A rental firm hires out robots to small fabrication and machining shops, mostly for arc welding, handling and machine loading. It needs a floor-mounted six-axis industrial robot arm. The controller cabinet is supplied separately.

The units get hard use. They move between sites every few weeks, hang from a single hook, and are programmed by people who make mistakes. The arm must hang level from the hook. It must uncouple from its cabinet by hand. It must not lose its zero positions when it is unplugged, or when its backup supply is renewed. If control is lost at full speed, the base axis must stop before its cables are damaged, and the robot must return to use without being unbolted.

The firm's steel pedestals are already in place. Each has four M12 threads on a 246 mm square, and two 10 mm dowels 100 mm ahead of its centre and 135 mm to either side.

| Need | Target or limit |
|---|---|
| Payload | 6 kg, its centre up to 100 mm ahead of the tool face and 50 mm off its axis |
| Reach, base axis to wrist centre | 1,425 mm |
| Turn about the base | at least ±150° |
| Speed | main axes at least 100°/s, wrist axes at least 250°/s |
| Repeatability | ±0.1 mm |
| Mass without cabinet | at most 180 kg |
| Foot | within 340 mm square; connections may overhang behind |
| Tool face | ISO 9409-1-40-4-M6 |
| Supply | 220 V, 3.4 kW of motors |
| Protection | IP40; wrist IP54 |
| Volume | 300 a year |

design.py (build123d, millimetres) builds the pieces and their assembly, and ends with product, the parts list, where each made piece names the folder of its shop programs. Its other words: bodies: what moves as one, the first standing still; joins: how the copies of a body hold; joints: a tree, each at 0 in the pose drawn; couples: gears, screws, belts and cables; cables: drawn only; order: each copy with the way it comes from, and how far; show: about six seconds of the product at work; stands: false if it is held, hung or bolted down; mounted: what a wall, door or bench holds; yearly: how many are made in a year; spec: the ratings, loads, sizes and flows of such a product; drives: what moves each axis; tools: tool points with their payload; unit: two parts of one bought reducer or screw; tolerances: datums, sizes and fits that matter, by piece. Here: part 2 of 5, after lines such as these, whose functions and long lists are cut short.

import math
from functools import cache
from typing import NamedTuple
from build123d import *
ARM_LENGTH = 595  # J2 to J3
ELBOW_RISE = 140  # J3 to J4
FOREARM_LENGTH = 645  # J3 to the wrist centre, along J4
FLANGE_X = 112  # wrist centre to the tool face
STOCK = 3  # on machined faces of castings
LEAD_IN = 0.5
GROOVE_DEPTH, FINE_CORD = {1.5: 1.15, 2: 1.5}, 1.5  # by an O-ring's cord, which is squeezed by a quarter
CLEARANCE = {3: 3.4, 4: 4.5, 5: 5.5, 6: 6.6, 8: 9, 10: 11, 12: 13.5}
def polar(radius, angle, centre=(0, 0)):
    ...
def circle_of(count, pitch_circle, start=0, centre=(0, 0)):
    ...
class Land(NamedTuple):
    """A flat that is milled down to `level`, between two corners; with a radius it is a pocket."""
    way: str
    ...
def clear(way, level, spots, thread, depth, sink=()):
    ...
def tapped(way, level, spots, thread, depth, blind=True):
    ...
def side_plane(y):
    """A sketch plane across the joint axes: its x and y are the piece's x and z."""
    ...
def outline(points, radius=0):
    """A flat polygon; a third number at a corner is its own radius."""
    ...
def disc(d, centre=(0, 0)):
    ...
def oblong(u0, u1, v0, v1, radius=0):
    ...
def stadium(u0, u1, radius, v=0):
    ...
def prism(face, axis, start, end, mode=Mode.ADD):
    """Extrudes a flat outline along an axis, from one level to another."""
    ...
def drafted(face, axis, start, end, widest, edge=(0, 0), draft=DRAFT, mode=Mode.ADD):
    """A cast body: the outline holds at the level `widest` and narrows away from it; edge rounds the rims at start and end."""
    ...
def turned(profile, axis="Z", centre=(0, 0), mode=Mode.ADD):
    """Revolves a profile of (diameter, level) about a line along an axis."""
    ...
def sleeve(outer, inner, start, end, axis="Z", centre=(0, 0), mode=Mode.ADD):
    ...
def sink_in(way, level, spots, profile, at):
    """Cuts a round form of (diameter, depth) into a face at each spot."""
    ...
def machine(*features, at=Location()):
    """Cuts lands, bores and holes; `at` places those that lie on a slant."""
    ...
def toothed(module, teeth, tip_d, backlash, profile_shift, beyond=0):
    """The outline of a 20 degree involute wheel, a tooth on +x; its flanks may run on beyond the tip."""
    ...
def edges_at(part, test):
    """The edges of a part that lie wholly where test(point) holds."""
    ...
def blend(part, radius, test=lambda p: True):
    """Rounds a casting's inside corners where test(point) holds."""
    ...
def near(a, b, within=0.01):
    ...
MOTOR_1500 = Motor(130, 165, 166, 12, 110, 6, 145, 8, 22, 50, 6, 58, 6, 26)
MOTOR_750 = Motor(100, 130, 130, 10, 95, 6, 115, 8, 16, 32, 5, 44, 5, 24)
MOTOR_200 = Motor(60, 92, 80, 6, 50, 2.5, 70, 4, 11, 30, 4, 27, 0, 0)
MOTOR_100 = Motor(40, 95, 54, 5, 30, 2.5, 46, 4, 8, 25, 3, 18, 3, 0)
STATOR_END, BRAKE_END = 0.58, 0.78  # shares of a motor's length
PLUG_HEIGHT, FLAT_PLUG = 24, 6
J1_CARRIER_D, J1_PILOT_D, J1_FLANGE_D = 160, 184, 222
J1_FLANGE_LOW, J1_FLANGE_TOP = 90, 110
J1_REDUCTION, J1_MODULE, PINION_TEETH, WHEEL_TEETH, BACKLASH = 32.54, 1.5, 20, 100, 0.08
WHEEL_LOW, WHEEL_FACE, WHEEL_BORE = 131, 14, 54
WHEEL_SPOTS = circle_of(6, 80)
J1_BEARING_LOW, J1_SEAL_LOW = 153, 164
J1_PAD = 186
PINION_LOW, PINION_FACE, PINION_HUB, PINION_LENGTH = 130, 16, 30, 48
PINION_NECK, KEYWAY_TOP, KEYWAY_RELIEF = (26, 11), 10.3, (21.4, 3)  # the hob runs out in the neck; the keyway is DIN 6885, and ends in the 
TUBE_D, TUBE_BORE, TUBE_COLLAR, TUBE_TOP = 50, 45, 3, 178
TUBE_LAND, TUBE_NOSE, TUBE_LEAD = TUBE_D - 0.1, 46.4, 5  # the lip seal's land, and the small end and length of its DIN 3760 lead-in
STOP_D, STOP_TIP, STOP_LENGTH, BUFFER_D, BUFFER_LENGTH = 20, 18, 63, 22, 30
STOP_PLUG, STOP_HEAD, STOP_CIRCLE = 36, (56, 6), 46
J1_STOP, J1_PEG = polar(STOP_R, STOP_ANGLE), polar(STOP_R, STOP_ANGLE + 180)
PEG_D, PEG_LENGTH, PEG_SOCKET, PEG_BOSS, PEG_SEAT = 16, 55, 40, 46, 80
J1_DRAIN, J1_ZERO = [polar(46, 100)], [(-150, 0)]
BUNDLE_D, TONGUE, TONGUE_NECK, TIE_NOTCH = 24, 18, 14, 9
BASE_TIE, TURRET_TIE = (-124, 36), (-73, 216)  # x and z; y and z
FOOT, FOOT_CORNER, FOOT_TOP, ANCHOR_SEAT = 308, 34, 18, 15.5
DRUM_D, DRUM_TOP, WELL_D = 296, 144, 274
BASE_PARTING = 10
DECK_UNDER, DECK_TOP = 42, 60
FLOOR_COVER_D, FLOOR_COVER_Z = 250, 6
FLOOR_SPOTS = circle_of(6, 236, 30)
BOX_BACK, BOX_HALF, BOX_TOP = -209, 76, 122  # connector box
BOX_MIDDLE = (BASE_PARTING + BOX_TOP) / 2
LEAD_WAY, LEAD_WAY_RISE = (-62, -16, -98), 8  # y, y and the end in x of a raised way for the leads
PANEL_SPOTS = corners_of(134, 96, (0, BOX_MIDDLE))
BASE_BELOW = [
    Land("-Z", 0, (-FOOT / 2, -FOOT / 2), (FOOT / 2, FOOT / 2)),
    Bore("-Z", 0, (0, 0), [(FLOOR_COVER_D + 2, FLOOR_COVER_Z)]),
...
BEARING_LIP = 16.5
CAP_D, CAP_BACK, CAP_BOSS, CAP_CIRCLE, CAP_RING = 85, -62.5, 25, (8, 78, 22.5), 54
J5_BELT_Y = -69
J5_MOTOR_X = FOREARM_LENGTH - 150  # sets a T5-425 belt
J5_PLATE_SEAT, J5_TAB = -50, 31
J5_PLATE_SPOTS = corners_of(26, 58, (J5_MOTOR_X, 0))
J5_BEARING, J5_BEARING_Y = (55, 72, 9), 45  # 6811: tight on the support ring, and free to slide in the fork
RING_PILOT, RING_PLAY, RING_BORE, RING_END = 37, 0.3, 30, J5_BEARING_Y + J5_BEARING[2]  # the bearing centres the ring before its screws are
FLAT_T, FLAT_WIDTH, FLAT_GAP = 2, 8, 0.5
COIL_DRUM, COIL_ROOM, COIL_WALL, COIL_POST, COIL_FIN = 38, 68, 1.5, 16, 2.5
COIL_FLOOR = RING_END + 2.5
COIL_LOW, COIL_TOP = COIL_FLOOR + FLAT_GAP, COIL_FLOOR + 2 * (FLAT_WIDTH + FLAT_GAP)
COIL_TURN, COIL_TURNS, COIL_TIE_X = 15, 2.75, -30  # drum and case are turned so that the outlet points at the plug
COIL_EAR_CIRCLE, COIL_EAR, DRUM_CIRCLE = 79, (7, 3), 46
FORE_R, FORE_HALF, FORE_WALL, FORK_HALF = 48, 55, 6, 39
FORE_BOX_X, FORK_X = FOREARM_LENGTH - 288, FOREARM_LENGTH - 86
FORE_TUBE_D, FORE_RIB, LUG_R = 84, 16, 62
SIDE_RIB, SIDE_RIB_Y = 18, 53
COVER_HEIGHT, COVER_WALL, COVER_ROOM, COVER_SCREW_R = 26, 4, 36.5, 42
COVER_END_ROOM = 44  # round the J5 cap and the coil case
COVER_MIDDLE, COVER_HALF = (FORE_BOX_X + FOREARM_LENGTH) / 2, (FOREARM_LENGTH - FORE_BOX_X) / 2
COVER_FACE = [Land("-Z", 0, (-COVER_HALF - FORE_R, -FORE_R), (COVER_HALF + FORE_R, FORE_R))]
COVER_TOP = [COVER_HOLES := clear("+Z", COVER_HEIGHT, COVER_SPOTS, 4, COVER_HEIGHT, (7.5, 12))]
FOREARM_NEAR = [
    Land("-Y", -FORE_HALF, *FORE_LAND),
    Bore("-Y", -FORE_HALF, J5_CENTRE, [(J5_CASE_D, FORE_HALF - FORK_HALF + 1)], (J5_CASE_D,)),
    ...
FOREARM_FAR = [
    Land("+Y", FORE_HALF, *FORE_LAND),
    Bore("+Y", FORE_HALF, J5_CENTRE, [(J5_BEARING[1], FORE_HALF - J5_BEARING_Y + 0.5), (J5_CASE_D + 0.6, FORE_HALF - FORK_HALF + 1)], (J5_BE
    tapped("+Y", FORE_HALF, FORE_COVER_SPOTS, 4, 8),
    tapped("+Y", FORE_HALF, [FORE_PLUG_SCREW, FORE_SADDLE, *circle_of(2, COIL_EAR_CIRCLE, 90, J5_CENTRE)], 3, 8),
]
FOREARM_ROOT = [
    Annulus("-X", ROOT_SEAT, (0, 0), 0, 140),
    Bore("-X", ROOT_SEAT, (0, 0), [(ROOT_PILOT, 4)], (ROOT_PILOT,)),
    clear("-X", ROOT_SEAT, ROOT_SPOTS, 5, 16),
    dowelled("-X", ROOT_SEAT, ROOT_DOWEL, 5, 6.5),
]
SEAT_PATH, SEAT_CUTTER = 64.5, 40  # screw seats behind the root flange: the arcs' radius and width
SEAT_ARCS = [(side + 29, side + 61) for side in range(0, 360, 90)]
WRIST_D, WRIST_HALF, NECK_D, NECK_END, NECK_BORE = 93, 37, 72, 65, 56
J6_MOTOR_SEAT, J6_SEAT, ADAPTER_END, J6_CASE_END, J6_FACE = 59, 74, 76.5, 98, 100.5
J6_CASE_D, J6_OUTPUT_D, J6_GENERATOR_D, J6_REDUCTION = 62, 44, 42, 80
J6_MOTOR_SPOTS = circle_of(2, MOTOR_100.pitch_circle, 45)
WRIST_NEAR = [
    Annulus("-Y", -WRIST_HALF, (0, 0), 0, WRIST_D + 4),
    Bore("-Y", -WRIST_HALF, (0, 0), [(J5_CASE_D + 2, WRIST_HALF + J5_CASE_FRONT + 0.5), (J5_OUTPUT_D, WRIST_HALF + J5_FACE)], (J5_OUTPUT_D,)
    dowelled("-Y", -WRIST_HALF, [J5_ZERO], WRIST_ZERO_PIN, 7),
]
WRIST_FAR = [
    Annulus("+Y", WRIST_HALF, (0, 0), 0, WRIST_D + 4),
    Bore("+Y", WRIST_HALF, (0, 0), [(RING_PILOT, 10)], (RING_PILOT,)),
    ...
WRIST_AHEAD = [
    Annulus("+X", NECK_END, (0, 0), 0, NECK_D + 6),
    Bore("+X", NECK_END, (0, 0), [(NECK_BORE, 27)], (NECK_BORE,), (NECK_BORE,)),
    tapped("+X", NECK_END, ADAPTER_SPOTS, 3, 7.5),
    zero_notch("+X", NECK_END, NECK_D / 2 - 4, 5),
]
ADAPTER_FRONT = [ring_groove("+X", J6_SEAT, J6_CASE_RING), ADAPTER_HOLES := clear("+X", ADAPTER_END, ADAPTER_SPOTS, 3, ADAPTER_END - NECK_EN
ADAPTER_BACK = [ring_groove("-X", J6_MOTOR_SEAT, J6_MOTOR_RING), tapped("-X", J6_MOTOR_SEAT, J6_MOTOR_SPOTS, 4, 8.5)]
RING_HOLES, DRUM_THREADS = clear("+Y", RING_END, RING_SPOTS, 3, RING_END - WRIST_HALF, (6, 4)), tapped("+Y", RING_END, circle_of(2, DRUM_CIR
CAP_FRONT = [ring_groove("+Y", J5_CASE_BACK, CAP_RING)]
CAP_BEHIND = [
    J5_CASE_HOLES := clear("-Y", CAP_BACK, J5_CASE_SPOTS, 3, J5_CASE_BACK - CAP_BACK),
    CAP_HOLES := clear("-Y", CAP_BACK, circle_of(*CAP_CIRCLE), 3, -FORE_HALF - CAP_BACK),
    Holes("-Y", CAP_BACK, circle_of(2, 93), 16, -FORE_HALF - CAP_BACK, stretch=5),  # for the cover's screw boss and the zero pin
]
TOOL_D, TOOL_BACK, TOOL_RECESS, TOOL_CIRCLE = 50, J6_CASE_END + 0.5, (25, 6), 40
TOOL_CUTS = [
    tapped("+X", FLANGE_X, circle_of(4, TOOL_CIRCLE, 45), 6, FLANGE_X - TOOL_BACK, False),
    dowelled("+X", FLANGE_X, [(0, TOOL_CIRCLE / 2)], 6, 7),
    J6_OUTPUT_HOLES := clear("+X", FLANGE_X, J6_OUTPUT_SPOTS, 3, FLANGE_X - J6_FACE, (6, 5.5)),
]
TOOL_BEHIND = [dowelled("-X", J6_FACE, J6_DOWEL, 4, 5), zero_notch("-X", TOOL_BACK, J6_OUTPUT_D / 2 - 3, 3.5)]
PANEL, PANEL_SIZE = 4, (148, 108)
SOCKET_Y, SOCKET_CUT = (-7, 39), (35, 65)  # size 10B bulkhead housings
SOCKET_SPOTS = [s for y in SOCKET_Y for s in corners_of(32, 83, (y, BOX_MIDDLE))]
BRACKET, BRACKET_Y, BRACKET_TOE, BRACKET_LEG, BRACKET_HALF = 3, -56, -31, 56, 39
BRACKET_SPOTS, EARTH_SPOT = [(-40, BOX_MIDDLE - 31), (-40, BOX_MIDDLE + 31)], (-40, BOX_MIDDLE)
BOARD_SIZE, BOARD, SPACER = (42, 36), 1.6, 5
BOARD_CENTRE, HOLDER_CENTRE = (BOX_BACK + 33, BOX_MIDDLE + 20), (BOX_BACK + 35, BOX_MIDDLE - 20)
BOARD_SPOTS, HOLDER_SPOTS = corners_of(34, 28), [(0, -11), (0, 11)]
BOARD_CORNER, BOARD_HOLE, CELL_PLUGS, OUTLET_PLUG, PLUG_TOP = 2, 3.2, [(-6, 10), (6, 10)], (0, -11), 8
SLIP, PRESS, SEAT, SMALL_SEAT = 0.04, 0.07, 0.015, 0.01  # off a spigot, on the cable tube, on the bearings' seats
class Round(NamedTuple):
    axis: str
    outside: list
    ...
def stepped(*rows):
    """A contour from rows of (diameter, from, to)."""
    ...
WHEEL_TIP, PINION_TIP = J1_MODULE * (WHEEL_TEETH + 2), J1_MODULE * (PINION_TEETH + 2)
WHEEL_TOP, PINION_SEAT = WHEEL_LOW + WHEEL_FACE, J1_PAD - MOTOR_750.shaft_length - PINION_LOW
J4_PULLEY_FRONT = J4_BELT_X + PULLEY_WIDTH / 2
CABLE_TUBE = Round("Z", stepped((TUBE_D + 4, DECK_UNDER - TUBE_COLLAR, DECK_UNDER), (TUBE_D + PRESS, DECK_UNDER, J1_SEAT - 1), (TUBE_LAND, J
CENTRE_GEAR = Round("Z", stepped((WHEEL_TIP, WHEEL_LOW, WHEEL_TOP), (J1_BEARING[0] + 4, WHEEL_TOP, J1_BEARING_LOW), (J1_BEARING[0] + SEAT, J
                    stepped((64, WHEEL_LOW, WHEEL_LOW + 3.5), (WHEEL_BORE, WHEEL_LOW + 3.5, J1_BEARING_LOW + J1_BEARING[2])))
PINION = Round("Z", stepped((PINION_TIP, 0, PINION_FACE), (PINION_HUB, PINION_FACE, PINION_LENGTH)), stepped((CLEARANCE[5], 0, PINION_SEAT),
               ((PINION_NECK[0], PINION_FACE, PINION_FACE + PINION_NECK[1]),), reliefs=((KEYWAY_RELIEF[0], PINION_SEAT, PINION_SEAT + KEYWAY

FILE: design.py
J4_FLANGE = Round("X", stepped((ROOT_D, ROOT_BACK, ROOT_SEAT), (ROOT_PILOT - SLIP, ROOT_SEAT, GUARD_SEAT)),
                  stepped((J4_FLANGE_D + 1.5, ROOT_BACK, J4_FLANGE_FRONT + 6), (J4_OUTPUT_D, J4_FLANGE_FRONT + 6, J4_FACE), (GUARD_D, J4_FACE, GUARD_SEAT)))
GUARD_TUBE = Round("X", stepped((GUARD_D - 0.2, GUARD_BACK, GUARD_SEAT), (GUARD_FLANGE, GUARD_SEAT, GUARD_SEAT + 3)), stepped((GUARD_BORE, GUARD_BACK, GUARD_SEAT + 3)), chamfers=(0.4, 0.8))
J4_PULLEY = Round("X", stepped((J4_PULLEY_HUB, J4_PULLEY_BACK, J4_PULLEY_FRONT - PULLEY_WIDTH), (blank_d(J4_PULLEY_TEETH), J4_PULLEY_FRONT - PULLEY_WIDTH, J4_PULLEY_FRONT)), stepped((J4_SHAFT_D, J4_PULLEY_BACK, J4_PULLEY_FRONT)), chamfers=(1.5, LEAD_IN))
J5_PULLEY_Z, J5_HUB, J5_SET_Z = J5_FACE - J5_BELT_Y, -2, 2  # from the output's face; from the pulley's middle, its recess for the cap's boss and its set screw
J5_PULLEY = Round("Z", stepped((blank_d(J5_PULLEY_TEETH), -PULLEY_WIDTH / 2, PULLEY_WIDTH / 2)), stepped((CAP_BOSS + 2, -PULLEY_WIDTH / 2, J5_HUB), (J5_SHAFT_D, J5_HUB, PULLEY_WIDTH / 2)), chamfers=(1.5, LEAD_IN))
INNER_JOURNAL, OUTER_JOURNAL = ((z, z + J5_INPUT_BEARING[2]) for z in J5_INPUT_BEARING_Z)
SHAFT_FLANGE, SHAFT_SHOULDER = (32, J5_GENERATOR[2] - 3, J5_GENERATOR[2]), 12.5
J5_SHAFT = Round("Z", stepped((J5_SHAFT_D + SMALL_SEAT, *INNER_JOURNAL), (SHAFT_SHOULDER, INNER_JOURNAL[1], SHAFT_FLANGE[1]), SHAFT_FLANGE, (J5_GENERATOR[1] - 0.02, *J5_GENERATOR[2:]), (SHAFT_SHOULDER, J5_GENERATOR[3], OUTER_JOURNAL[0]),
                              (J5_SHAFT_D + SMALL_SEAT, *OUTER_JOURNAL), (J5_SHAFT_D - 0.02, OUTER_JOURNAL[1] + 1, J5_PULLEY_Z + PULLEY_WIDTH / 2)), stepped((0, INNER_JOURNAL[0], J5_PULLEY_Z + PULLEY_WIDTH / 2)), chamfers=(0.3, 0))
CAP_SEAT = J5_FACE - OUTER_JOURNAL[1]
J5_CAP = Round("Y", stepped((CAP_BOSS, CAP_SEAT - 1, CAP_BACK), (CAP_D, CAP_BACK, -FORE_HALF)),
               stepped((BEARING_LIP, CAP_SEAT - 1, CAP_SEAT), (J5_INPUT_BEARING[1], CAP_SEAT, J5_CASE_BACK - 1), (J5_GENERATOR[0] + 1, J5_CASE_BACK - 1, J5_CASE_BACK), (J5_CASE_D, J5_CASE_BACK, -FORE_HALF)), chamfers=(LEAD_IN, 0.3))
SUPPORT_RING = Round("Y", stepped((RING_PILOT - RING_PLAY, WRIST_HALF - 4, WRIST_HALF), (J5_BEARING[0] + 5, WRIST_HALF, J5_BEARING_Y), (J5_BEARING[0] + SEAT, J5_BEARING_Y, RING_END)), stepped((RING_BORE, WRIST_HALF - 4, RING_END)), chamfers=(LEAD_IN, 1))
ADAPTER = Round("X", stepped((NECK_BORE - SLIP, J6_MOTOR_SEAT, NECK_END), (NECK_D, NECK_END, ADAPTER_END)), stepped((MOTOR_100.pilot, J6_MOTOR_SEAT, J6_SEAT - 2), (J6_GENERATOR_D - 2, J6_SEAT - 2, J6_SEAT), (J6_CASE_D, J6_SEAT, ADAPTER_END)),
                ((NECK_BORE - 2 * GROOVE_DEPTH[FINE_CORD], J6_MOTOR_SEAT + 1.5, J6_MOTOR_SEAT + 3.5),))
TOOL_FLANGE = Round("X", stepped((TOOL_D, TOOL_BACK, FLANGE_X)), stepped((J6_OUTPUT_D, TOOL_BACK, J6_FACE), (8, J6_FACE, FLANGE_X - TOOL_RECESS[1]), (TOOL_RECESS[0], FLANGE_X - TOOL_RECESS[1], FLANGE_X)), chamfers=(1, LEAD_IN))
STOP_TOP = -STOP_SOCKET - STOP_HEAD[1]
STOP_PIN = Round("Z", stepped((STOP_HEAD[0], STOP_TOP, -STOP_SOCKET), (STOP_PLUG - SLIP, -STOP_SOCKET, 0), (STOP_D + 2, 0, 1.5), (STOP_D, 1.5, STOP_LENGTH - BUFFER_LENGTH), (STOP_TIP, STOP_LENGTH - BUFFER_LENGTH, STOP_LENGTH)),
                 stepped((0, STOP_TOP, STOP_LENGTH)), chamfers=(1, 0))
STOP_HOLES, STOP_PULLER = clear("-Z", STOP_TOP, circle_of(2, STOP_CIRCLE), 5, STOP_HEAD[1]), tapped("-Z", STOP_TOP, [(0, 0)], 8, 12)
WHEEL_HOLES = clear("+Z", WHEEL_TOP, WHEEL_SPOTS, 5, WHEEL_FACE)
GUARD_HOLES = clear("+X", GUARD_SEAT + 3, GUARD_SPOTS, 3, 3)
J4_SET_X = J4_PULLEY_BACK + 5
J4_SET_HOLES = [tapped(way, J4_PULLEY_HUB / 2, [(J4_SET_X, 0)], 4, 8, False) for way in ("+Y", "+Z")]
J5_SET_HOLE = tapped("+X", blank_d(J5_PULLEY_TEETH) / 2, [(0, J5_SET_Z)], 4, 17, False)
J5_FLAT = Land("+X", J5_SHAFT_D / 2 - 0.5, (-9, J5_PULLEY_Z + J5_SET_Z - 3), (9, J5_PULLEY_Z + J5_SET_Z + 3), 1, 2.5)
J5_SHAFT_HOLES = clear("-Z", SHAFT_FLANGE[1], J5_GENERATOR_SPOTS, 3, SHAFT_FLANGE[2] - SHAFT_FLANGE[1])


# ================================================================ castings: outside, cored room, machined piece
@cache
def base_outside():
    with BuildPart() as base:
        drafted(oblong(-FOOT / 2, FOOT / 2, -FOOT / 2, FOOT / 2, FOOT_CORNER), "Z", -STOCK, FOOT_TOP, BASE_PARTING, edge=(0, 3))
        drafted(disc(DRUM_D), "Z", BASE_PARTING, DRUM_TOP + STOCK, BASE_PARTING)
        blend(base, 4, lambda p: near(p.Z, FOOT_TOP))
        drafted(oblong(BOX_BACK - STOCK - 2, -100, -BOX_HALF, BOX_HALF, 4), "Z", BASE_PARTING, BOX_TOP, BASE_PARTING, edge=(0, 3))
        drafted(oblong(J1_ZERO[0][0] - 10, -120, -11, 11, 8), "Z", BOX_TOP - 4, DRUM_TOP + STOCK, BOX_TOP - 4)  # zero boss
        with BuildPart(mode=Mode.SUBTRACT):  # the reducer's well
            drafted(disc(WELL_D), "Z", DECK_TOP, DRUM_TOP + STOCK, DRUM_TOP + STOCK, edge=(5, 0), draft=1.5)
            drafted(disc(PEG_BOSS, J1_PEG), "Z", DECK_TOP, PEG_SEAT, DECK_TOP, draft=1.5, mode=Mode.SUBTRACT)
            drafted(oblong(-DRUM_D / 2, LEAD_WAY[2] + 4, LEAD_WAY[0] - 4, LEAD_WAY[1] + 4, 8), "Z", DECK_TOP, DECK_TOP + LEAD_WAY_RISE, DECK_TOP, edge=(0, 4), draft=1.5, mode=Mode.SUBTRACT)
    return base.part


@cache
def base_room():
    """Cable room under the deck and in the connector box."""
    with BuildPart() as room:
        drafted(oblong(BOX_BACK + 14, -100, -68, 68, 8), "Z", 17, BOX_TOP - 7, 17, edge=(3, 5))
        sleeve(DRUM_D, 0, DECK_UNDER + 2, BOX_TOP, mode=Mode.SUBTRACT)
        drafted(disc(WELL_D - 4), "Z", 22, DECK_UNDER + 2, 22, edge=(4, 5))
        sleeve(160, 0, DECK_UNDER - STOCK, DECK_UNDER + 3, mode=Mode.SUBTRACT)
        drafted(disc(222), "Z", -STOCK, 24, BASE_PARTING)
        sleeve(PEG_BOSS - 6, 0, 22, DECK_TOP, "Z", J1_PEG, Mode.SUBTRACT)
        prism(oblong(-62, 62, 17.5, 36, 4), "X", -140, -80)
        prism(oblong(*LEAD_WAY[:2], 30, DECK_UNDER + 2 + LEAD_WAY_RISE, 6), "X", -DRUM_D / 2 - 5, LEAD_WAY[2])
        drafted(disc(TUBE_D - 6), "Z", 30, DECK_TOP, 30)
        prism(oblong(-60, 60, 20, 112, 4), "X", BOX_BACK - STOCK - 3, BOX_BACK + 20)
    return room.part


def make_base():
    with BuildPart() as base:
        add(base_outside())
        add(base_room(), mode=Mode.SUBTRACT)
        machine(*BASE_BELOW, *BASE_ABOVE, *BASE_BEHIND, STUD_HOLES, UNION_HOLE)
    return base.part


def shoulder_outline(inset=0):
    """The J2 barrel and the column that carries it."""
    r = BARREL_D / 2 - inset
    front, back = polar(r, -42, J2_CENTRE), polar(r, 172, J2_CENTRE)
    with BuildSketch(mode=Mode.PRIVATE) as sketch:
        with BuildLine():
            ThreePointArc(front, polar(r, 90, J2_CENTRE), back)
            FilletPolyline(back, (42 + inset, 285), (42 + inset, 160), radius=80)
            Line((42 + inset, 160), (118 - inset, 160))
            FilletPolyline((118 - inset, 160), (118 - inset, 230 + inset / 2), (196 - inset / 2, 287.5 + inset), front, radius=25)
        make_face()
    return sketch.face()


@cache
def turret_outside():
    with BuildPart() as turret:
        sleeve(DISC_D, 0, 100, DISC_TOP + 1)
        fillet(turret.edges().sort_by(Axis.Z)[-1], 8)
        drafted(oblong(-200, 200, DISC_UNDER - 6, DISC_TOP), "Y", -170, 170, 0, mode=Mode.INTERSECT)
        drafted(shoulder_outline(), "Y", COLUMN_FACE, BARREL_BACK, 0, edge=(0, 5))
        drafted(outline(RIB), "Y", RIB_NEAR, RIB_FAR, RIB_NEAR)
        blend(turret, 4, lambda p: p.Z < DISC_TOP + 0.5)
        with BuildPart():  # skirt, and the pad for the motor and the stop
            sleeve(SKIRT_D + 5, 0, 100, DISC_UNDER)
            prism(outline(PAD_RIM), "Z", DISC_UNDER + 10, 200)
            drafted(oblong(-200, 200, J1_FLANGE_TOP - 5.5, J1_PAD + 5), "Y", -170, 170, 0, mode=Mode.INTERSECT)
            prism(oblong(-200, 200, DISC_UNDER + 5, 200), "Y", -50, -6, Mode.SUBTRACT)
        with BuildPart():  # side box
            drafted(outline(SIDE_BOX, 7), "Y", SIDE_FACE - STOCK, 0, 0)
            prism(oblong(-200, 200, 100, 400), "Y", SIDE_BACK, 1, Mode.SUBTRACT)
        drafted(outline([(-HOOD_HALF, -60), (60, -60), (60, HOOD_HALF), (-HOOD_HALF, HOOD_HALF, HOOD_HALF)]), "Z", DISC_TOP - 6, HOOD_TOP, DISC_TOP - 6, edge=(0, 12))
        turned([(0, BARREL_FACE - STOCK), (BARREL_D - 5, BARREL_FACE - STOCK), (BARREL_D - 4, COLUMN_FACE), (0, COLUMN_FACE)], "Y", J2_CENTRE)
        drafted(oblong(140, 172, 510, 550, 5), "Y", BARREL_FACE + 1, 6, 0, edge=(2, 2))  # the zero lug runs on to the parting
    return turret.part


@cache
def turret_rooms():
    """Gear chamber and cable box; J2 seats and the column's pocket."""
    inner = [(-106, SIDE_FLOOR), (106, SIDE_FLOOR), (106, 253), (60, 284), (-45, 284), (-106, 222)]
    mouth = [(-95, 188), (95, 188), (95, 249), (56, 275), (-41, 275), (-95, 219)]
    with BuildPart() as low:
        prism(outline(inner, 8), "Y", SIDE_FACE + 14, SIDE_BACK - 8)
        drafted(outline(SUMP, 12), "Z", SUMP_FLOOR, SIDE_FLOOR + 8, SIDE_FLOOR + 8, edge=(6, 0))
        prism(outline(mouth, 10), "Y", SIDE_FACE - STOCK, SIDE_FACE + 15)
        prism(outline([(-28, -70), (28, -70), (28, 28, 27), (-28, 28, 27)]), "Z", SIDE_FLOOR, HOOD_TOP - 8)
        turned([(0, 100), (J1_PILOT_D - 6, 100), (J1_PILOT_D - 7, 121), (170, 122), (168, J1_BEARING_LOW - 4), (162, J1_BEARING_LOW), (110, J1_BEARING_LOW),
                (106, J1_BEARING_LOW - STOCK), (79, J1_BEARING_LOW - STOCK), (78, 160), (49, 161), (48, SIDE_FLOOR + 1), (0, SIDE_FLOOR + 1)])
    with BuildPart() as high:
        prism(shoulder_outline(12), "Y", COLUMN_FACE + 12, BARREL_BACK)
        sleeve(BARREL_D - 2, 0, -70, 90, "Y", J2_CENTRE, Mode.SUBTRACT)
        prism(oblong(0, 200, 150, SIDE_FLOOR), "Y", -70, 90, Mode.SUBTRACT)
    with BuildPart() as seats:
        turned([(0, BARREL_FACE - STOCK), (J2_FLANGE_D - 3, BARREL_FACE - STOCK), (J2_FLANGE_D - 4, J2_FLANGE_SEAT - STOCK), (J2_PILOT_D - 5, J2_FLANGE_SEAT - STOCK), (J2_PILOT_D - 6, -2), (124, -2), (118, 7), (MOTOR_1500.pilot - 6, 7),
                (MOTOR_1500.pilot - 6, J2_MOTOR_SEAT + STOCK), (180, J2_MOTOR_SEAT + STOCK), (186, J2_MOTOR_SEAT + 7), (189, BARREL_BACK), (0, BARREL_BACK)], "Y", J2_CENTRE)
    return low.part, high.part, seats.part


def make_turret():
    with BuildPart() as turret:
        add(turret_outside())
        for room in turret_rooms():
            add(room, mode=Mode.SUBTRACT)
        machine(*TURRET_BELOW, *TURRET_ABOVE, *TURRET_NEAR, *TURRET_FAR, J1_GLAND_HOLES, TIE_BRACKET_THREADS, LIFT_HOLE)
        machine(*TURRET_SPOUT, at=SPOUT)
    return turret.part


def arm_outline(root_d, tip_d, wide, narrow):
    with BuildSketch(mode=Mode.PRIVATE) as sketch:
        Circle(root_d / 2)
        with Locations(J3_CENTRE):
            Circle(tip_d / 2)
        Polygon((-wide / 2, 0), (wide / 2, 0), (narrow / 2, ARM_LENGTH), (-narrow / 2, ARM_LENGTH), align=None)
        fillet([v for v in sketch.vertices() if 10 < v.Y < ARM_LENGTH / 2], 150)
        fillet([v for v in sketch.vertices() if ARM_LENGTH / 2 < v.Y < ARM_LENGTH - 10], 110)
    return sketch.face()


@cache
def arm_outside():
    crest = [(0, -120), (ARM_RIM, -120), (ARM_RIM, -5, 70), (ARM_FRONT, 75, 90), (ARM_FRONT, ARM_LENGTH - 45, 50), (ARM_RIM, ARM_LENGTH + 15, 40), (ARM_RIM, ARM_LENGTH + 90), (0, ARM_LENGTH + 90)]
    floor = [(0, -120), (ROOT_FLOOR, -120), (ROOT_FLOOR, 72, 20), (CHANNEL_FLOOR, 130, 40), (CHANNEL_FLOOR, 500, 20), (TIP_FLOOR, ARM_LENGTH - 46, 10), (TIP_FLOOR, ARM_LENGTH + 90), (0, ARM_LENGTH + 90)]
    with BuildPart() as arm:
        drafted(arm_outline(ROOT_BOSS, TIP_BOSS, ARM_WIDE, ARM_NARROW), "Y", ARM_FRONT - 5, ARM_BACK, ARM_BACK)
        prism(outline(crest), "X", -100, 100, Mode.INTERSECT)
        fillet(edges_at(arm, lambda p: p.Y < ARM_RIM + 0.1 and (abs(p.X) > 30 or p.Z < -40 or p.Z > ARM_LENGTH + 40)), 6)
        drafted(disc(ROOT_DISC), "Y", -86, ROOT_FACE + STOCK, ARM_BACK, edge=(6, 0))
        drafted(disc(TIP_DISC, J3_CENTRE), "Y", -79, TIP_FACE + STOCK, ARM_BACK, edge=(4, 0))
        with BuildPart(mode=Mode.SUBTRACT):  # cable channel, with a screw pocket at each end
            drafted(arm_outline(*CHANNEL), "Y", ARM_FRONT - 1, ARM_BACK, ARM_FRONT - 1, draft=1.5)
            prism(outline(floor), "X", -100, 100, Mode.SUBTRACT)
        blend(arm, 2.5, lambda p: p.Y < TIP_FLOOR + 0.1 and (p.Z > 100 or math.hypot(p.X, p.Z) < CHANNEL[0] / 2 or abs(p.X) < 48 and p.Z > 0 and p.Y < ROOT_FLOOR + 0.1))
        blend(arm, 4, lambda p: math.hypot(p.X, p.Z) < ROOT_BOSS / 2 + 1)
        blend(arm, 2, lambda p: p.Z > ARM_LENGTH - TIP_DISC)
    return arm.part


@cache
def arm_room():
    """The closed box behind the channel."""
    with BuildPart() as room:
        drafted(outline([(-38, 182), (38, 182), (32, 462), (-32, 462)], 14), "Y", CHANNEL_FLOOR + 9, ARM_BACK - 9, ARM_BACK - 9, edge=(4, 4))
        for window in ARM_WINDOWS:
            drafted(disc(32, window), "Y", CHANNEL_FLOOR, CHANNEL_FLOOR + 12, CHANNEL_FLOOR + 12, draft=3)
    return room.part


def make_upper_arm():
    with BuildPart() as arm:
        add(arm_outside())
        add(arm_room(), mode=Mode.SUBTRACT)
        machine(*ARM_INSIDE, *ARM_OUTSIDE, ARM_STUD_HOLES)
    return arm.part


@cache
def elbow_outside():
    with BuildPart() as elbow:
        prism(outline(ELBOW_RIM), "X", ELBOW_JOINT - 8, ELBOW_FRONT)
        drafted(oblong(ELBOW_JOINT - 6, ELBOW_FRONT, 0, 300), "Y", -170, 80, 0, mode=Mode.INTERSECT)
        with BuildPart():  # J4 boss
            sleeve(ROOT_D, 0, ELBOW_WALL_X, J4_SEAT + 5, "X", J4_CENTRE)
            drafted(oblong(0, J4_SEAT + 4, 0, 300), "Y", -80, 80, 0, mode=Mode.INTERSECT)
        drafted(disc(ELBOW_BARREL_D + 1), "Y", J3_FLANGE_SEAT - STOCK, J3_MOTOR_SEAT + STOCK, 0)
        drafted(outline(NECK), "Y", J3_FLANGE_SEAT + 1, J3_MOTOR_SEAT - 1, 0)
        drafted(outline(HAUNCH), "Y", 0, ELBOW_FAR, 0)
        blend(elbow, 3, lambda p: p.X > ELBOW_FRONT - 2 and p.Z > 81)
        drafted(oblong(J3_ZERO[0] - 9, J3_ZERO[0] + 9, J3_ZERO[1] - 9, -50, 8), "Y", -ZERO_LUG, 0, 0)  # zero lug
    return elbow.part


def lid_boss(y, z):
    """Round a cover screw, and out into the walls beside it."""
    return oblong(y - 8, y + (24 if y > 0 else 8), *((z - 8, z + 24) if z > ELBOW_RISE else (z - 24, z + 8)), 7)

@cache
def elbow_rooms():
    """The J4 drive's room and the J3 bore."""
    with BuildPart() as box:
        drafted(outline(ELBOW_ROOM), "X", ELBOW_JOINT - 8, ELBOW_WALL_X, ELBOW_JOINT - 8, edge=(0, 3))
        drafted(outline(ELBOW_SILL), "X", ELBOW_JOINT - 8, ELBOW_WALL_X, ELBOW_WALL_X, mode=Mode.SUBTRACT)
        for post in J4_PLATE_SPOTS:
            drafted(disc(17, post), "X", J4_PLATE_SEAT - 2, ELBOW_WALL_X, ELBOW_WALL_X, mode=Mode.SUBTRACT)
        for boss in LID_SPOTS:
            drafted(lid_boss(*boss), "X", ELBOW_JOINT - 8, ELBOW_WALL_X, ELBOW_WALL_X, mode=Mode.SUBTRACT)
        drafted(oblong(J4_BLOCK[0] - 7, J4_BLOCK[0] + 7, J4_BLOCK[1] - 16, J4_BLOCK[1] + 16, 5), "X", J4_BLOCK_SEAT - 2, ELBOW_WALL_X, ELBOW_WALL_X, mode=Mode.SUBTRACT)
        for y, z in (ELBOW_PLUG_SCREW, ELBOW_SADDLE):
            drafted(oblong(y - 7, y + 7, z - 7, 210, 6), "X", ELBOW_JOINT - 8, ELBOW_WALL_X, ELBOW_WALL_X, mode=Mode.SUBTRACT)
        sleeve(J4_PILOT_D - 6, 0, ELBOW_WALL_X - 1, J4_SEAT + 5, "X", J4_CENTRE)
    with BuildPart() as bore:
        turned([(0, J3_FLANGE_SEAT - STOCK), (J3_PILOT_D - 5, J3_FLANGE_SEAT - STOCK), (J3_PILOT_D - 6, -2), (98, -2), (97, 18), (88, 24), (88, J3_MOTOR_SEAT + STOCK), (0, J3_MOTOR_SEAT + STOCK)], "Y")
    return box.part, bore.part


def make_elbow_housing():
    with BuildPart() as elbow:
        add(elbow_outside())
        for room in elbow_rooms():
            add(room, mode=Mode.SUBTRACT)
        machine(*ELBOW_NEAR, *ELBOW_FAR_SIDE, *ELBOW_AHEAD, *ELBOW_BEHIND)
    return elbow.part


def beyond_chute(level):
    return CHUTE * prism(oblong(-100, 300, -200, 100), "Z", level, level + 150, Mode.PRIVATE)


@cache
def elbow_cover_outside():
    rim = ELBOW_JOINT + 2
    with BuildPart() as cover:
        drafted(outline(ELBOW_RIM), "X", LID_BACK, rim, rim)
        add(beyond_chute(CHUTE_SEAT + 1.5), mode=Mode.SUBTRACT)
        drafted(oblong(*HUMP, 12), "X", HUMP_BACK, rim, rim, edge=(9, 0))
        blend(cover, 3)
    return cover.part


@cache
def elbow_cover_room():
    rim, (y0, y1, z0, z1) = ELBOW_JOINT + 2, HUMP
    with BuildPart() as room:
        drafted(outline(ELBOW_ROOM), "X", LID_BACK + LID_WALL, rim, rim, edge=(2, 0), draft=1.5)
        add(beyond_chute(CHUTE_SEAT - LID_WALL), mode=Mode.SUBTRACT)
        drafted(oblong(y0 + LID_WALL, y1 - LID_WALL, z0 + LID_WALL, z1 - LID_WALL, 6), "X", HUMP_BACK + LID_WALL, rim, rim, edge=(3, 0), draft=1.5)
        for boss in LID_SPOTS:
            drafted(lid_boss(*boss), "X", LID_BACK, rim, LID_BACK, mode=Mode.SUBTRACT)
    return room.part


def make_elbow_cover():
    with BuildPart() as cover:
        add(elbow_cover_outside())
        add(elbow_cover_room(), mode=Mode.SUBTRACT)
        machine(*LID_RIM, *LID_BEHIND)
        machine(*LID_CHUTE, *LID_SIDE, at=CHUTE)
    return cover.part


@cache
def forearm_outside():
    with BuildPart() as forearm:
        prism(stadium(FORE_BOX_X, FOREARM_LENGTH, FORE_R), "Y", -70, 70)
        with BuildPart():  # root flange
            sleeve(ROOT_D, 0, ROOT_SEAT - 6, ROOT_FRONT + 4, "X")
            drafted(oblong(0, ROOT_FRONT + 3, -70, 70), "Z", -70, 70, 0, mode=Mode.INTERSECT)
        sleeve(FORE_TUBE_D, 0, ROOT_FRONT, FORE_BOX_X, "X")
        blend(forearm, 3, lambda p: p.X < ROOT_FRONT + 4)
        blend(forearm, 6, lambda p: p.X > ROOT_FRONT + 4)
        drafted(oblong(ROOT_FRONT - 2, FORE_BOX_X - FORE_R + 8, -SIDE_RIB_Y, SIDE_RIB_Y), "Z", -SIDE_RIB / 2, SIDE_RIB / 2, 0, edge=(2, 2))  # a rib on each side
        with BuildPart():  # a rib above and below, each with a lug on the flange
            drafted(oblong(ROOT_SEAT - 6, FORE_BOX_X, -FORE_RIB / 2, FORE_RIB / 2), "Z", -70, 70, 0)
            prism(outline([(ROOT_SEAT - 7, -LUG_R), (ROOT_FRONT + 4, -LUG_R, 4), (ROOT_FRONT + 7, -56, 2), (FORE_BOX_X - 10, 2 - FORE_R), (FORE_BOX_X - 10, FORE_R - 2), (ROOT_FRONT + 7, 56, 2), (ROOT_FRONT + 4, LUG_R, 4), (ROOT_SEAT - 7, LUG_R)]), "Y", -20, 20, Mode.INTERSECT)
        drafted(oblong(ROOT_SEAT - 4, 800, -FORE_HALF - 3.5, FORE_HALF + 3.5), "Z", -70, 70, 0, mode=Mode.INTERSECT)
        for side in (-1, 1):  # the fork's gap
            drafted(oblong(FORK_X - 1, 800, -FORK_HALF - 1, FORK_HALF + 1, 6), "Z", *sorted((0, side * FORE_R)), side * FORE_R, mode=Mode.SUBTRACT)
    return forearm.part


@cache
def forearm_room():
    """Cable way and motor room, with the windows under the covers."""
    inner, end = FORE_R - FORE_WALL, FORK_X - 8
    window = lambda x1: outline([(FORE_BOX_X - 35, -35, 34), (x1, -35, 8), (x1, 35, 8), (FORE_BOX_X - 35, 35, 34)])
    with BuildPart() as room:
        prism(outline([(FORE_BOX_X - inner, -inner, inner - 1), (end, -inner, 6), (end, inner, 6), (FORE_BOX_X - inner, inner, inner - 1)]), "Y", -42, 42)
        turned([(0, ROOT_SEAT - 5), (ROOT_PILOT - 6, ROOT_SEAT - 5), (ROOT_PILOT - 6, ROOT_FRONT), (FORE_TUBE_D - 2 * FORE_WALL, ROOT_FRONT + 14), (FORE_TUBE_D - 2 * FORE_WALL, FORE_BOX_X), (0, FORE_BOX_X)], "X")
        prism(window(J5_MOTOR_X + 27), "Y", 40, FORE_HALF + 4)
        prism(window(J5_MOTOR_X - 68), "Y", -FORE_HALF - 4, -40)
        prism(oblong(J5_MOTOR_X - 31, J5_MOTOR_X + 25, -23.5, 23.5, 5), "Y", -FORE_HALF - 4, J5_PLATE_SEAT + 10)
    return room.part


def make_forearm():
    with BuildPart() as forearm:
        add(forearm_outside())
        add(forearm_room(), mode=Mode.SUBTRACT)
        machine(*FOREARM_NEAR, *FOREARM_FAR, *FOREARM_ROOT)
        with BuildSketch(Plane.YZ.offset(ROOT_FRONT)):
            for start, end in SEAT_ARCS:
                SlotArc(Edge.make_circle(SEAT_PATH, start_angle=start, end_angle=end), SEAT_CUTTER)
        extrude(amount=6, mode=Mode.SUBTRACT)
    return forearm.part


def forearm_cover_outside():
    return drafted(stadium(-COVER_HALF, COVER_HALF, FORE_R), "Z", -2, COVER_HEIGHT, -2, edge=(0, 13), mode=Mode.PRIVATE)


def forearm_cover_room():
    roof, boss = COVER_HEIGHT - COVER_WALL, COVER_SCREW_R - COVER_ROOM
    with BuildPart() as room:
        drafted(disc(2 * COVER_END_ROOM, (COVER_HALF, 0)), "Z", -2, roof, -2, edge=(0, 10), draft=1.5)
        drafted(stadium(COVER_HALF + COVER_SCREW_R, COVER_HALF + FORE_R, boss), "Z", -2, roof, roof, mode=Mode.SUBTRACT)
        drafted(stadium(-COVER_HALF, COVER_HALF - 10, COVER_ROOM), "Z", -2, roof, -2, edge=(0, 6), draft=1.5)
    return room.part


def make_forearm_cover():
    with BuildPart() as cover:
        add(forearm_cover_outside())
        add(forearm_cover_room(), mode=Mode.SUBTRACT)
        machine(*COVER_FACE, *COVER_TOP)
    return cover.part


@cache
def wrist_outside():
    with BuildPart() as wrist:
        drafted(disc(WRIST_D), "Y", -WRIST_HALF - 2, WRIST_HALF + 2, 0)
        sleeve(NECK_D, 0, 0, NECK_END + 4, "X")
        drafted(oblong(-60, NECK_END + STOCK, -60, 60), "Y", -50, 50, 0, mode=Mode.INTERSECT)
        blend(wrist, 3)
    return wrist.part


@cache
def wrist_room():
    with BuildPart() as room:
        drafted(disc(WRIST_D - 10), "Y", -23, 28, 0, edge=(2, 2))
        sleeve(NECK_BORE - 5, 0, 30, NECK_END + 4, "X")
        sleeve(RING_PILOT - 5, 0, 20, WRIST_HALF + 2, "Y")
    return room.part


def make_wrist_body():
    with BuildPart() as wrist:
        add(wrist_outside())
        add(wrist_room(), mode=Mode.SUBTRACT)
        machine(*WRIST_NEAR, *WRIST_FAR, *WRIST_AHEAD)
    return wrist.part


def chamfered(contour, size, side):
    """The contour with its salient corners broken; side is 1 outside and -1 in a bore."""
    out = []
    for k, (d, level) in enumerate(contour):
        way = 1 if k % 2 == 0 else -1  # toward the other end of this diameter
        other = contour[k - way][0] if 0 < k < len(contour) - 1 else d - side * 100
        step = min(size, side * (d - other) / 2)
        out += [(d - 2 * side * step, level), (d, level + way * step)][::way] if step > 0.2 else [(d, level)]
    return out


def turn(form):
    turned(chamfered(form.outside, form.chamfers[0], 1) + chamfered(form.inside, form.chamfers[1], -1)[::-1], form.axis)
    for d, start, end in form.grooves:
        sleeve(d + 10, d, start, end, form.axis, mode=Mode.SUBTRACT)
    for d, start, end in form.reliefs:
        sleeve(d, 0, start, end, form.axis, mode=Mode.SUBTRACT)


def cut_teeth(axis, start, end, module, teeth, tip_d, backlash, shift=0):
    gaps = disc(tip_d + 6) - toothed(module, teeth, tip_d, backlash, shift, 0.2)
    prism(gaps.face(), axis, start, end, Mode.SUBTRACT)


def cut_grooves(axis, start, end, teeth):
    cut_teeth(axis, start, end, PULLEY_MODULE, teeth, pulley_d(teeth), PULLEY_PLAY, PULLEY_SHIFT[teeth])
    sleeve(blank_d(teeth) + 1, pulley_d(teeth), start, end, axis, mode=Mode.SUBTRACT)


def make_cable_tube():
    with BuildPart() as tube:
        turn(CABLE_TUBE)
        turned([(TUBE_NOSE, TUBE_TOP), (TUBE_LAND, TUBE_TOP - TUBE_LEAD), (TUBE_D + 2, TUBE_TOP)], mode=Mode.SUBTRACT)
    return tube.part


def make_centre_gear():
    with BuildPart() as gear:
        turn(CENTRE_GEAR)
        machine(WHEEL_HOLES)
        cut_teeth("Z", WHEEL_LOW, WHEEL_TOP, J1_MODULE, WHEEL_TEETH, WHEEL_TIP, BACKLASH)
    return gear.part


def make_pinion():
    with BuildPart() as pinion:
        turn(PINION)
        prism(oblong(0, KEYWAY_TOP, -MOTOR_750.key / 2, MOTOR_750.key / 2), "Z", PINION_SEAT + KEYWAY_RELIEF[1], PINION_LENGTH, Mode.SUBTRACT)
        cut_teeth("Z", 0, PINION_FACE, J1_MODULE, PINION_TEETH, PINION_TIP, BACKLASH)
    return pinion.part


def make_j4_flange():
    with BuildPart() as flange:
        turn(J4_FLANGE)
        machine(*J4_FLANGE_CUTS, J4_FLANGE_NOTCH)
    return flange.part


def make_guard_tube():
    with BuildPart() as tube:
        turn(GUARD_TUBE)
        machine(GUARD_HOLES)
    return tube.part


def make_j4_pulley():
    with BuildPart() as pulley:
        turn(J4_PULLEY)
        cut_grooves("X", J4_PULLEY_FRONT - PULLEY_WIDTH, J4_PULLEY_FRONT, J4_PULLEY_TEETH)
        machine(*J4_SET_HOLES)
    return pulley.part


def make_j5_pulley():
    with BuildPart() as pulley:
        turn(J5_PULLEY)
        machine(J5_SET_HOLE)
        cut_grooves("Z", -PULLEY_WIDTH / 2, PULLEY_WIDTH / 2, J5_PULLEY_TEETH)
    return pulley.part


def make_j5_input_shaft():
    with BuildPart() as shaft:
        turn(J5_SHAFT)
        machine(J5_FLAT, J5_SHAFT_HOLES)
    return shaft.part


def make_j5_cap():
    with BuildPart() as cap:
        turn(J5_CAP)
        machine(*CAP_FRONT, *CAP_BEHIND)
    return cap.part


def make_support_ring():
    with BuildPart() as ring:
        turn(SUPPORT_RING)
        machine(RING_HOLES, DRUM_THREADS)
    return ring.part


def make_j6_adapter():
    with BuildPart() as adapter:
        turn(ADAPTER)
        machine(*ADAPTER_FRONT, *ADAPTER_BACK)
    return adapter.part


def make_tool_flange():
    with BuildPart() as flange:
        turn(TOOL_FLANGE)
        machine(*TOOL_CUTS, *TOOL_BEHIND)
    return flange.part


def make_stop_pin():
    with BuildPart() as pin:
        turn(STOP_PIN)
        machine(STOP_HOLES, STOP_PULLER)
    return pin.part


def make_tension_block():
    with BuildPart() as block:
        Box(BLOCK_LENGTH, BLOCK_WIDTH, BLOCK_HEIGHT, align=(Align.CENTER, Align.CENTER, Align.MIN))
        machine(BLOCK_HOLES, JACK_HOLE)
    return block.part


# ================================================================ printed pieces, about the J5 axis: the flat cables come in along +x at the bottom
DRUM_SPOTS, COIL_EAR_SPOTS = circle_of(2, DRUM_CIRCLE, 30 + COIL_TURN), circle_of(2, COIL_EAR_CIRCLE, 90 + COIL_TURN)
POST_Z = (COIL_POST - COIL_DRUM) / 2
OUTLET_Z = FLAT_T - COIL_ROOM / 2


def make_coil_drum():
    """Its foot holds the bearing on the support ring. The cables curl in round a post, and are tied to the fin on it."""
    hub, post = COIL_DRUM / 2, COIL_POST / 2
    with BuildPart() as drum:
        turned(stepped((RING_BORE - 0.4, RING_END - 4, RING_END), (J5_BEARING[0] + 4, RING_END, RING_END + 0.5), (COIL_ROOM - 1, RING_END + 0.5, COIL_FLOOR)) + [(RING_BORE - 4, COIL_FLOOR), (RING_BORE - 4, RING_END - 4)], "Y")
        sleeve(COIL_DRUM, COIL_DRUM - 2 * COIL_FIN, COIL_FLOOR, COIL_TOP, "Y")
        prism(oblong(0, post + FLAT_T + 1.5, -hub, POST_Z), "Y", COIL_FLOOR, COIL_TOP, Mode.SUBTRACT)
        sleeve(COIL_POST - 0.2, 0, COIL_FLOOR, COIL_TOP, "Y", (0, POST_Z))
        prism(oblong(post - COIL_FIN, post, POST_Z, 4, 0.8), "Y", COIL_LOW, COIL_TOP)
        sink_in("+Y", COIL_FLOOR, DRUM_SPOTS, [(7, 0), (7, 0.1), (CLEARANCE[3], 1.9), (CLEARANCE[3], 3), (0, 3)], Location())
    return drum.part


def make_coil_case():
    """An open-bottomed cup on two ears. The cables leave on a tangent, and are tied to the tongue there."""
    outer, lid, (ear_d, ear_t) = COIL_ROOM + 2 * COIL_WALL, COIL_TOP + FLAT_GAP, COIL_EAR
    with BuildPart() as case:
        sleeve(outer, 0, FORE_HALF, lid + COIL_WALL, "Y")
        prism(oblong(-16, 0, -outer / 2, 0), "Y", FORE_HALF, lid + COIL_WALL)
        prism(oblong(COIL_TIE_X - 5, -15, OUTLET_Z, OUTLET_Z + COIL_FIN, 0.8), "Y", COIL_LOW, COIL_TOP)
        with BuildSketch(side_plane(FORE_HALF + ear_t)):
            with PolarLocations(COIL_EAR_CIRCLE / 2, 2, 90 + COIL_TURN):
                Circle(ear_d / 2)
                Rectangle(ear_d, ear_d, align=(Align.MAX, Align.CENTER))
                Circle(CLEARANCE[3] / 2, mode=Mode.SUBTRACT)
        extrude(amount=ear_t)
        sleeve(COIL_ROOM, 0, FORE_HALF, lid, "Y", mode=Mode.SUBTRACT)
        prism(oblong(-24, 0, -COIL_ROOM / 2, OUTLET_Z), "Y", FORE_HALF, lid, Mode.SUBTRACT)
        prism(oblong(-15, 0, OUTLET_Z, -20), "Y", FORE_HALF, lid, Mode.SUBTRACT)
        sleeve(COIL_DRUM - 2 * COIL_FIN, 0, lid, lid + COIL_WALL, "Y", mode=Mode.SUBTRACT)
    return case.part


# ================================================================ sheet pieces: flat on z = 0, a flange bent up at the -x end
class Sheet(NamedTuple):
    t: float
    flat: Face  # as the laser cuts it, up to the bend
    drilled: tuple = ()  # holes made after cutting and bending
    flange: tuple = ()  # x of its outer face, y from, y to, height


def pierced(face, *holes):
    with BuildSketch(mode=Mode.PRIVATE) as sketch:
        add(face)
        add(list(holes), mode=Mode.SUBTRACT)
    return sketch.face()


def screw_holes(spots, thread):
    return [disc(CLEARANCE[thread], s) for s in spots]


def fold(sheet):
    with BuildPart() as piece:
        extrude(sheet.flat, sheet.t, dir=(0, 0, 1))
        if sheet.flange:
            t, (x, y0, y1, height) = sheet.t, sheet.flange
            with BuildSketch(side_plane(y0)):
                with BuildLine():
                    Polyline((x, 2 * t), (x, height), (x + t, height), (x + t, 2 * t))
                    CenterArc((x + 2 * t, 2 * t), t, 180, 90)
                    CenterArc((x + 2 * t, 2 * t), 2 * t, 180, 90)
                    Line((x + 2 * t, 0), (x + 2 * t, t))
                make_face()
            extrude(amount=y1 - y0, dir=(0, 1, 0))
        machine(*sheet.drilled)
    return piece.part


def floor_cover_sheet():
    return Sheet(2, pierced(disc(FLOOR_COVER_D), *screw_holes(FLOOR_SPOTS, 4)))


def connector_plate_sheet():
    (wide, high), (cut_wide, cut_high) = PANEL_SIZE, SOCKET_CUT
    cuts = [oblong(y - cut_wide / 2, y + cut_wide / 2, BOX_MIDDLE - cut_high / 2, BOX_MIDDLE + cut_high / 2, 2) for y in SOCKET_Y]
    flat = pierced(oblong(-wide / 2, wide / 2, BOX_MIDDLE - high / 2, BOX_MIDDLE + high / 2, 4), *cuts, *screw_holes([*PANEL_SPOTS, EARTH_SPOT], 5), *screw_holes(BRACKET_SPOTS, 3))
    return Sheet(PANEL, flat, (tapped("+Z", PANEL, SOCKET_SPOTS, 4, PANEL, False),))


def turret_cover_sheet():
    return Sheet(3, pierced(outline([(-113, 173), (113, 173), (113, 259.5), (64.5, 292), (-48.5, 292), (-113, 226.5)], 4), *screw_holes(SIDE_SPOTS, 5)))


def arm_cover_sheet():
    (low, high), (wide, narrow) = ARM_COVER_ENDS, ARM_COVER_HALF
    return Sheet(ARM_COVER, pierced(outline([(-wide - 1, low), (wide + 1, low), (narrow + 1, high), (-narrow - 1, high)], 2), *screw_holes(ARM_COVER_SPOTS, 4)))


def conduit_plate_sheet():
    t, (low, high), outer = CHUTE_SHEET, CHUTE_ENDS, CHUTE_SIDE - CHUTE_SHEET
    flat = pierced(outline([(outer + 2 * t, low), (CHUTE_EDGE, low, 6), (CHUTE_EDGE, high, 6), (outer + 2 * t, high)]), disc(32.4, CHUTE_SPOT[::-1]))
    return Sheet(t, flat, (clear("-X", outer, [(x, CHUTE_SEAT + t - z) for x, z in CHUTE_SCREWS], 4, t),), (outer, low, high, CHUTE_LEG + t))


def tab_hole(tab, t, rise=0):
    return tapped("-X", -tab, [(0, JACK_HEIGHT + rise)], 4, t, False)


def j4_motor_plate_sheet():
    own = lambda y, z: (y - J4_MOTOR[0], J4_MOTOR[1] - z)
    bend, half = 2 * J4_SHEET - J4_TAB, TAB_WIDTH / 2
    upper = [(-120, 167, 3), (-134, 167, 4), (-134, 179, 4), (-126, 183, 4), (-116, 180, 3), (-63, 180, 3), (-63, 193.5, 5), (-49, 193.5, 5), (-49, 180, 3), (-29, 180, 3)]
    lower = [(-29, 116, 3), (-49, 112, 3), (-49, 90, 5), (-63, 90, 5), (-63, 104, 3), (-118, 104, 3), (-122, 91, 4), (-136, 91, 5), (-136, 112, 5), (-120, 129, 5)]
    rim = [(bend, half, 0), (bend, -half, 0), (bend + 2, -half, 0), (bend + 2, J4_MOTOR[1] - 167, 2), *[(*own(y, z), r) for y, z, r in upper + lower], (bend + 2, J4_MOTOR[1] - 129, 2), (bend + 2, half, 0)]
    holes = tapped("+Z", J4_SHEET, circle_of(4, MOTOR_200.pitch_circle, 45), 4, J4_SHEET, False), tapped("+Z", J4_SHEET, [own(*s) for s in J4_PLATE_SPOTS], 5, J4_SHEET, False), tab_hole(J4_TAB, J4_SHEET, J4_PLATE_SEAT - J4_BLOCK_SEAT)
    return Sheet(J4_SHEET, pierced(outline(rim), disc(MOTOR_200.pilot + 0.3)), holes, (-J4_TAB, -half, half, J4_TAB_HEIGHT))

def j5_motor_plate_sheet():
    bend, half = 2 * J5_SHEET - J5_TAB, TAB_WIDTH / 2
    rim = [(bend, half), (bend, -half), (bend + 2, -half), (bend + 2, -35, 4), (26, -35, 6), (26, 35, 6), (bend + 2, 35, 4), (bend + 2, half)]
    slots = [stadium(x - J5_MOTOR_X - 1.5, x - J5_MOTOR_X + 1.5, CLEARANCE[4] / 2, z) for x, z in J5_PLATE_SPOTS]
    return Sheet(J5_SHEET, pierced(outline(rim), disc(MOTOR_100.pilot + 0.3), *slots), (tapped("+Z", J5_SHEET, J6_MOTOR_SPOTS, 4, J5_SHEET, False), tab_hole(J5_TAB, J5_SHEET)), (-J5_TAB, -half, half, J5_TAB_HEIGHT))


def tongue(tie_x, y=0):
    """The corners of a tongue along +x, notched for a tie."""
    side = [(tie_x - TIE_NOTCH / 2, TONGUE), (tie_x - TIE_NOTCH / 2, TONGUE_NECK), (tie_x + TIE_NOTCH / 2, TONGUE_NECK), (tie_x + TIE_NOTCH / 2, TONGUE), (tie_x + TIE_NOTCH, TONGUE)]
    return [(x, y - wide / 2, 0.8) for x, wide in side] + [(x, y + wide / 2, 0.8) for x, wide in side[::-1]]


def tie_bracket_sheet():
    half, under = TONGUE / 2 + 4, TURRET_TIE[1] + BUNDLE_D / 2
    flat = outline([(2 * BRACKET, -half), (2 * BRACKET + 1, -half), (2 * BRACKET + 4, -TONGUE / 2), *tongue(SIDE_BACK - 8 - TURRET_TIE[0]), (2 * BRACKET + 4, TONGUE / 2), (2 * BRACKET + 1, half), (2 * BRACKET, half)])
    return Sheet(BRACKET, flat, (clear("-X", 0, [(x, z - under) for x, z in TIE_BRACKET_SPOTS], 4, BRACKET),), (0, -half, half, TIE_BRACKET_SPOTS[0][1] - under + 7))


def battery_bracket_sheet():
    on_leg = [(centre[0] - BOX_BACK + u, BOX_MIDDLE - centre[1] + v) for centre, spots in ((BOARD_CENTRE, BOARD_SPOTS), (HOLDER_CENTRE, HOLDER_SPOTS)) for u, v in spots]
    on_foot = lambda spots: [(BOX_MIDDLE - z, y - BRACKET_Y) for y, z in spots]
    holes = tapped("+Z", BRACKET, on_leg, 3, BRACKET, False), tapped("-X", 0, on_foot(BRACKET_SPOTS), 3, BRACKET, False), clear("-X", 0, on_foot([EARTH_SPOT]), 5, BRACKET)
    tie = tongue(BASE_TIE[0] - BOX_BACK, BOX_MIDDLE - BASE_TIE[1])
    flat = outline([(2 * BRACKET, -BRACKET_HALF), (BRACKET_LEG, -BRACKET_HALF, 3), (BRACKET_LEG, tie[0][1], 3), *tie, (2 * BRACKET, BRACKET_HALF)])
    return Sheet(BRACKET, flat, holes, (0, -BRACKET_HALF, BRACKET_HALF, BRACKET_TOE - BRACKET_Y))


def make_floor_cover():
    return fold(floor_cover_sheet())


def make_connector_plate():
    return fold(connector_plate_sheet())


def make_turret_cover():
    return fold(turret_cover_sheet())


def make_arm_cover():
    return fold(arm_cover_sheet())


def make_conduit_plate():
    return fold(conduit_plate_sheet())


def make_j4_motor_plate():
    return fold(j4_motor_plate_sheet())


def make_j5_motor_plate():
    return fold(j5_motor_plate_sheet())


def make_battery_bracket():
    return fold(battery_bracket_sheet())


def make_tie_bracket():
    return fold(tie_bracket_sheet())


def make_battery_board():
    with BuildPart() as board:
        with BuildSketch():
            RectangleRounded(*BOARD_SIZE, BOARD_CORNER)
            with Locations(*BOARD_SPOTS):
                Circle(BOARD_HOLE / 2, mode=Mode.SUBTRACT)
        extrude(amount=BOARD)
    return board.part


# ================================================================ bought servo motors: flange on z = 0, shaft toward -z, plugs toward +x
def motor_section(m):
    """The body, fluted at the corners for the screws and ribbed along its sides."""
    half, flute = m.frame / 2 - 0.5, m.pitch_circle / 8 ** 0.5 - HEAD[m.screw] / 2 - 0.7
    with BuildSketch(mode=Mode.PRIVATE) as sketch:
        RectangleRounded(2 * half, 2 * flute, m.frame / 40)
        RectangleRounded(2 * flute, 2 * half, m.frame / 40)
        if m.plug:
            with PolarLocations(half, 3, 90, 270), GridLocations(0, flute / 2.2, 1, 4):
                Rectangle(5, 5, mode=Mode.SUBTRACT)
    return sketch.face()


def plug_level(m, encoder):
    return m.length * BRAKE_END + (m.plug / 2 + 2 if m.plug else 7) if encoder else m.length * STATOR_END - (m.plug + 3 if m.plug else 7)


def plug_outlet(m, encoder):
    """Where the lead leaves its plug, and which way."""
    if m.plug:
        return Vector(m.frame / 2 + PLUG_HEIGHT / 2 - encoder * m.frame / 10, m.plug, plug_level(m, encoder)), Vector(0, 1, 0)
    if m is MOTOR_100:
        way = -1 if encoder else 1
        return Vector(m.frame / 2 + FLAT_PLUG / 2, 3 * way, plug_level(m, encoder) + 6.5 * way), Vector(0, 0, way)
    return Vector(m.frame / 2 + FLAT_PLUG, 0, plug_level(m, encoder)), Vector(1, 0, 0)


def add_plug(m, encoder):
    outlet, level = plug_outlet(m, encoder)[0], plug_level(m, encoder)
    if m.plug:  # keyed round plug with an elbow
        end = outlet.X + PLUG_HEIGHT / 2
        turned([(0, m.frame / 3), (m.plug, m.frame / 3), (m.plug, end - 3), (m.plug - 6, end), (0, end)], "X", (0, level))
        sleeve(m.plug - 8, 0, 0, outlet.Y, "Y", (outlet.X, level))
    else:
        prism(oblong(m.frame / 2 - 4, m.frame / 2 + FLAT_PLUG, -6, 6, 1), "Z", level - 6.5, level + 6.5)


def motor_spots(m):
    return circle_of(2 if m is MOTOR_100 else 4, m.pitch_circle, 45)


def make_motor(m):
    with BuildPart() as motor:
        prism(oblong(-m.frame / 2, m.frame / 2, -m.frame / 2, m.frame / 2), "Z", 0, m.flange)
        sleeve(m.corner, 0, 0, m.flange, mode=Mode.INTERSECT)
        sleeve(m.pilot - SLIP, 0, -m.pilot_height, 0)
        prism(motor_section(m), "Z", m.flange, m.length * STATOR_END)
        add_plug(m, False)
        turned([(0, -m.pilot_height), *stepped((m.shaft + 2.1, -m.pilot_height, m.flange + 4), (m.rotor + 1, m.flange + 4, m.length)), (0, m.length)], mode=Mode.SUBTRACT)
        machine(clear("+Z", m.flange, circle_of(4, m.pitch_circle, 45), m.screw, m.flange))
    return motor.part


def make_brake(m):
    start, end = m.length * STATOR_END, m.length * BRAKE_END
    with BuildPart() as brake:
        prism(motor_section(m), "Z", start, end)
        turned([(0, start), *stepped((m.shaft + 0.1, start, end - 5), (m.rotor + 5, end - 5, end)), (0, end)], mode=Mode.SUBTRACT)
    return brake.part


def make_encoder(m):
    start, d = m.length * BRAKE_END, m.frame * 0.8 if m.plug else m.frame - 1
    with BuildPart() as encoder:
        sleeve(d, 0, start, m.length)
        fillet(encoder.edges().sort_by(Axis.Z)[-1], m.frame / 16)
        add_plug(m, True)
        turned([(0, start), *stepped((m.shaft, start, start + 4), (m.rotor, start + 4, m.length - 4)), (0, m.length - 4)], mode=Mode.SUBTRACT)
    return encoder.part


def key_of(m, play=0):
    return oblong(m.shaft / 2 - 2, m.shaft / 2 + m.key * 0.4 + 3 * play, -m.key / 2 + 0.01 - play / 10, m.key / 2 - 0.01 + play / 10)


def make_rotor(m):
    stator, brake = m.length * STATOR_END, m.length * BRAKE_END
    with BuildPart() as rotor:
        turned([(0, -m.shaft_length), *stepped((m.shaft - 0.02, -m.shaft_length, -1), (m.shaft + 2, -1, m.flange + 5), (m.rotor, m.flange + 5, stator - 1), (m.shaft, stator - 1, brake - 4.5),
                                               (m.rotor + 4, brake - 4.5, brake - 0.5), (m.shaft - 2, brake - 0.5, brake + 8), (m.rotor - 2, brake + 8, brake + 9)), (0, brake + 9)])
        prism(key_of(m), "Z", 4.5 - m.shaft_length, -m.shaft_length / 3)
        machine(*rotor_threads(m))
    return rotor.part


def rotor_threads(m):
    return [tapped("-Z", -m.shaft_length, [(0, 0)], m.end_thread, 15 if m.plug else 8)] if m.end_thread else []
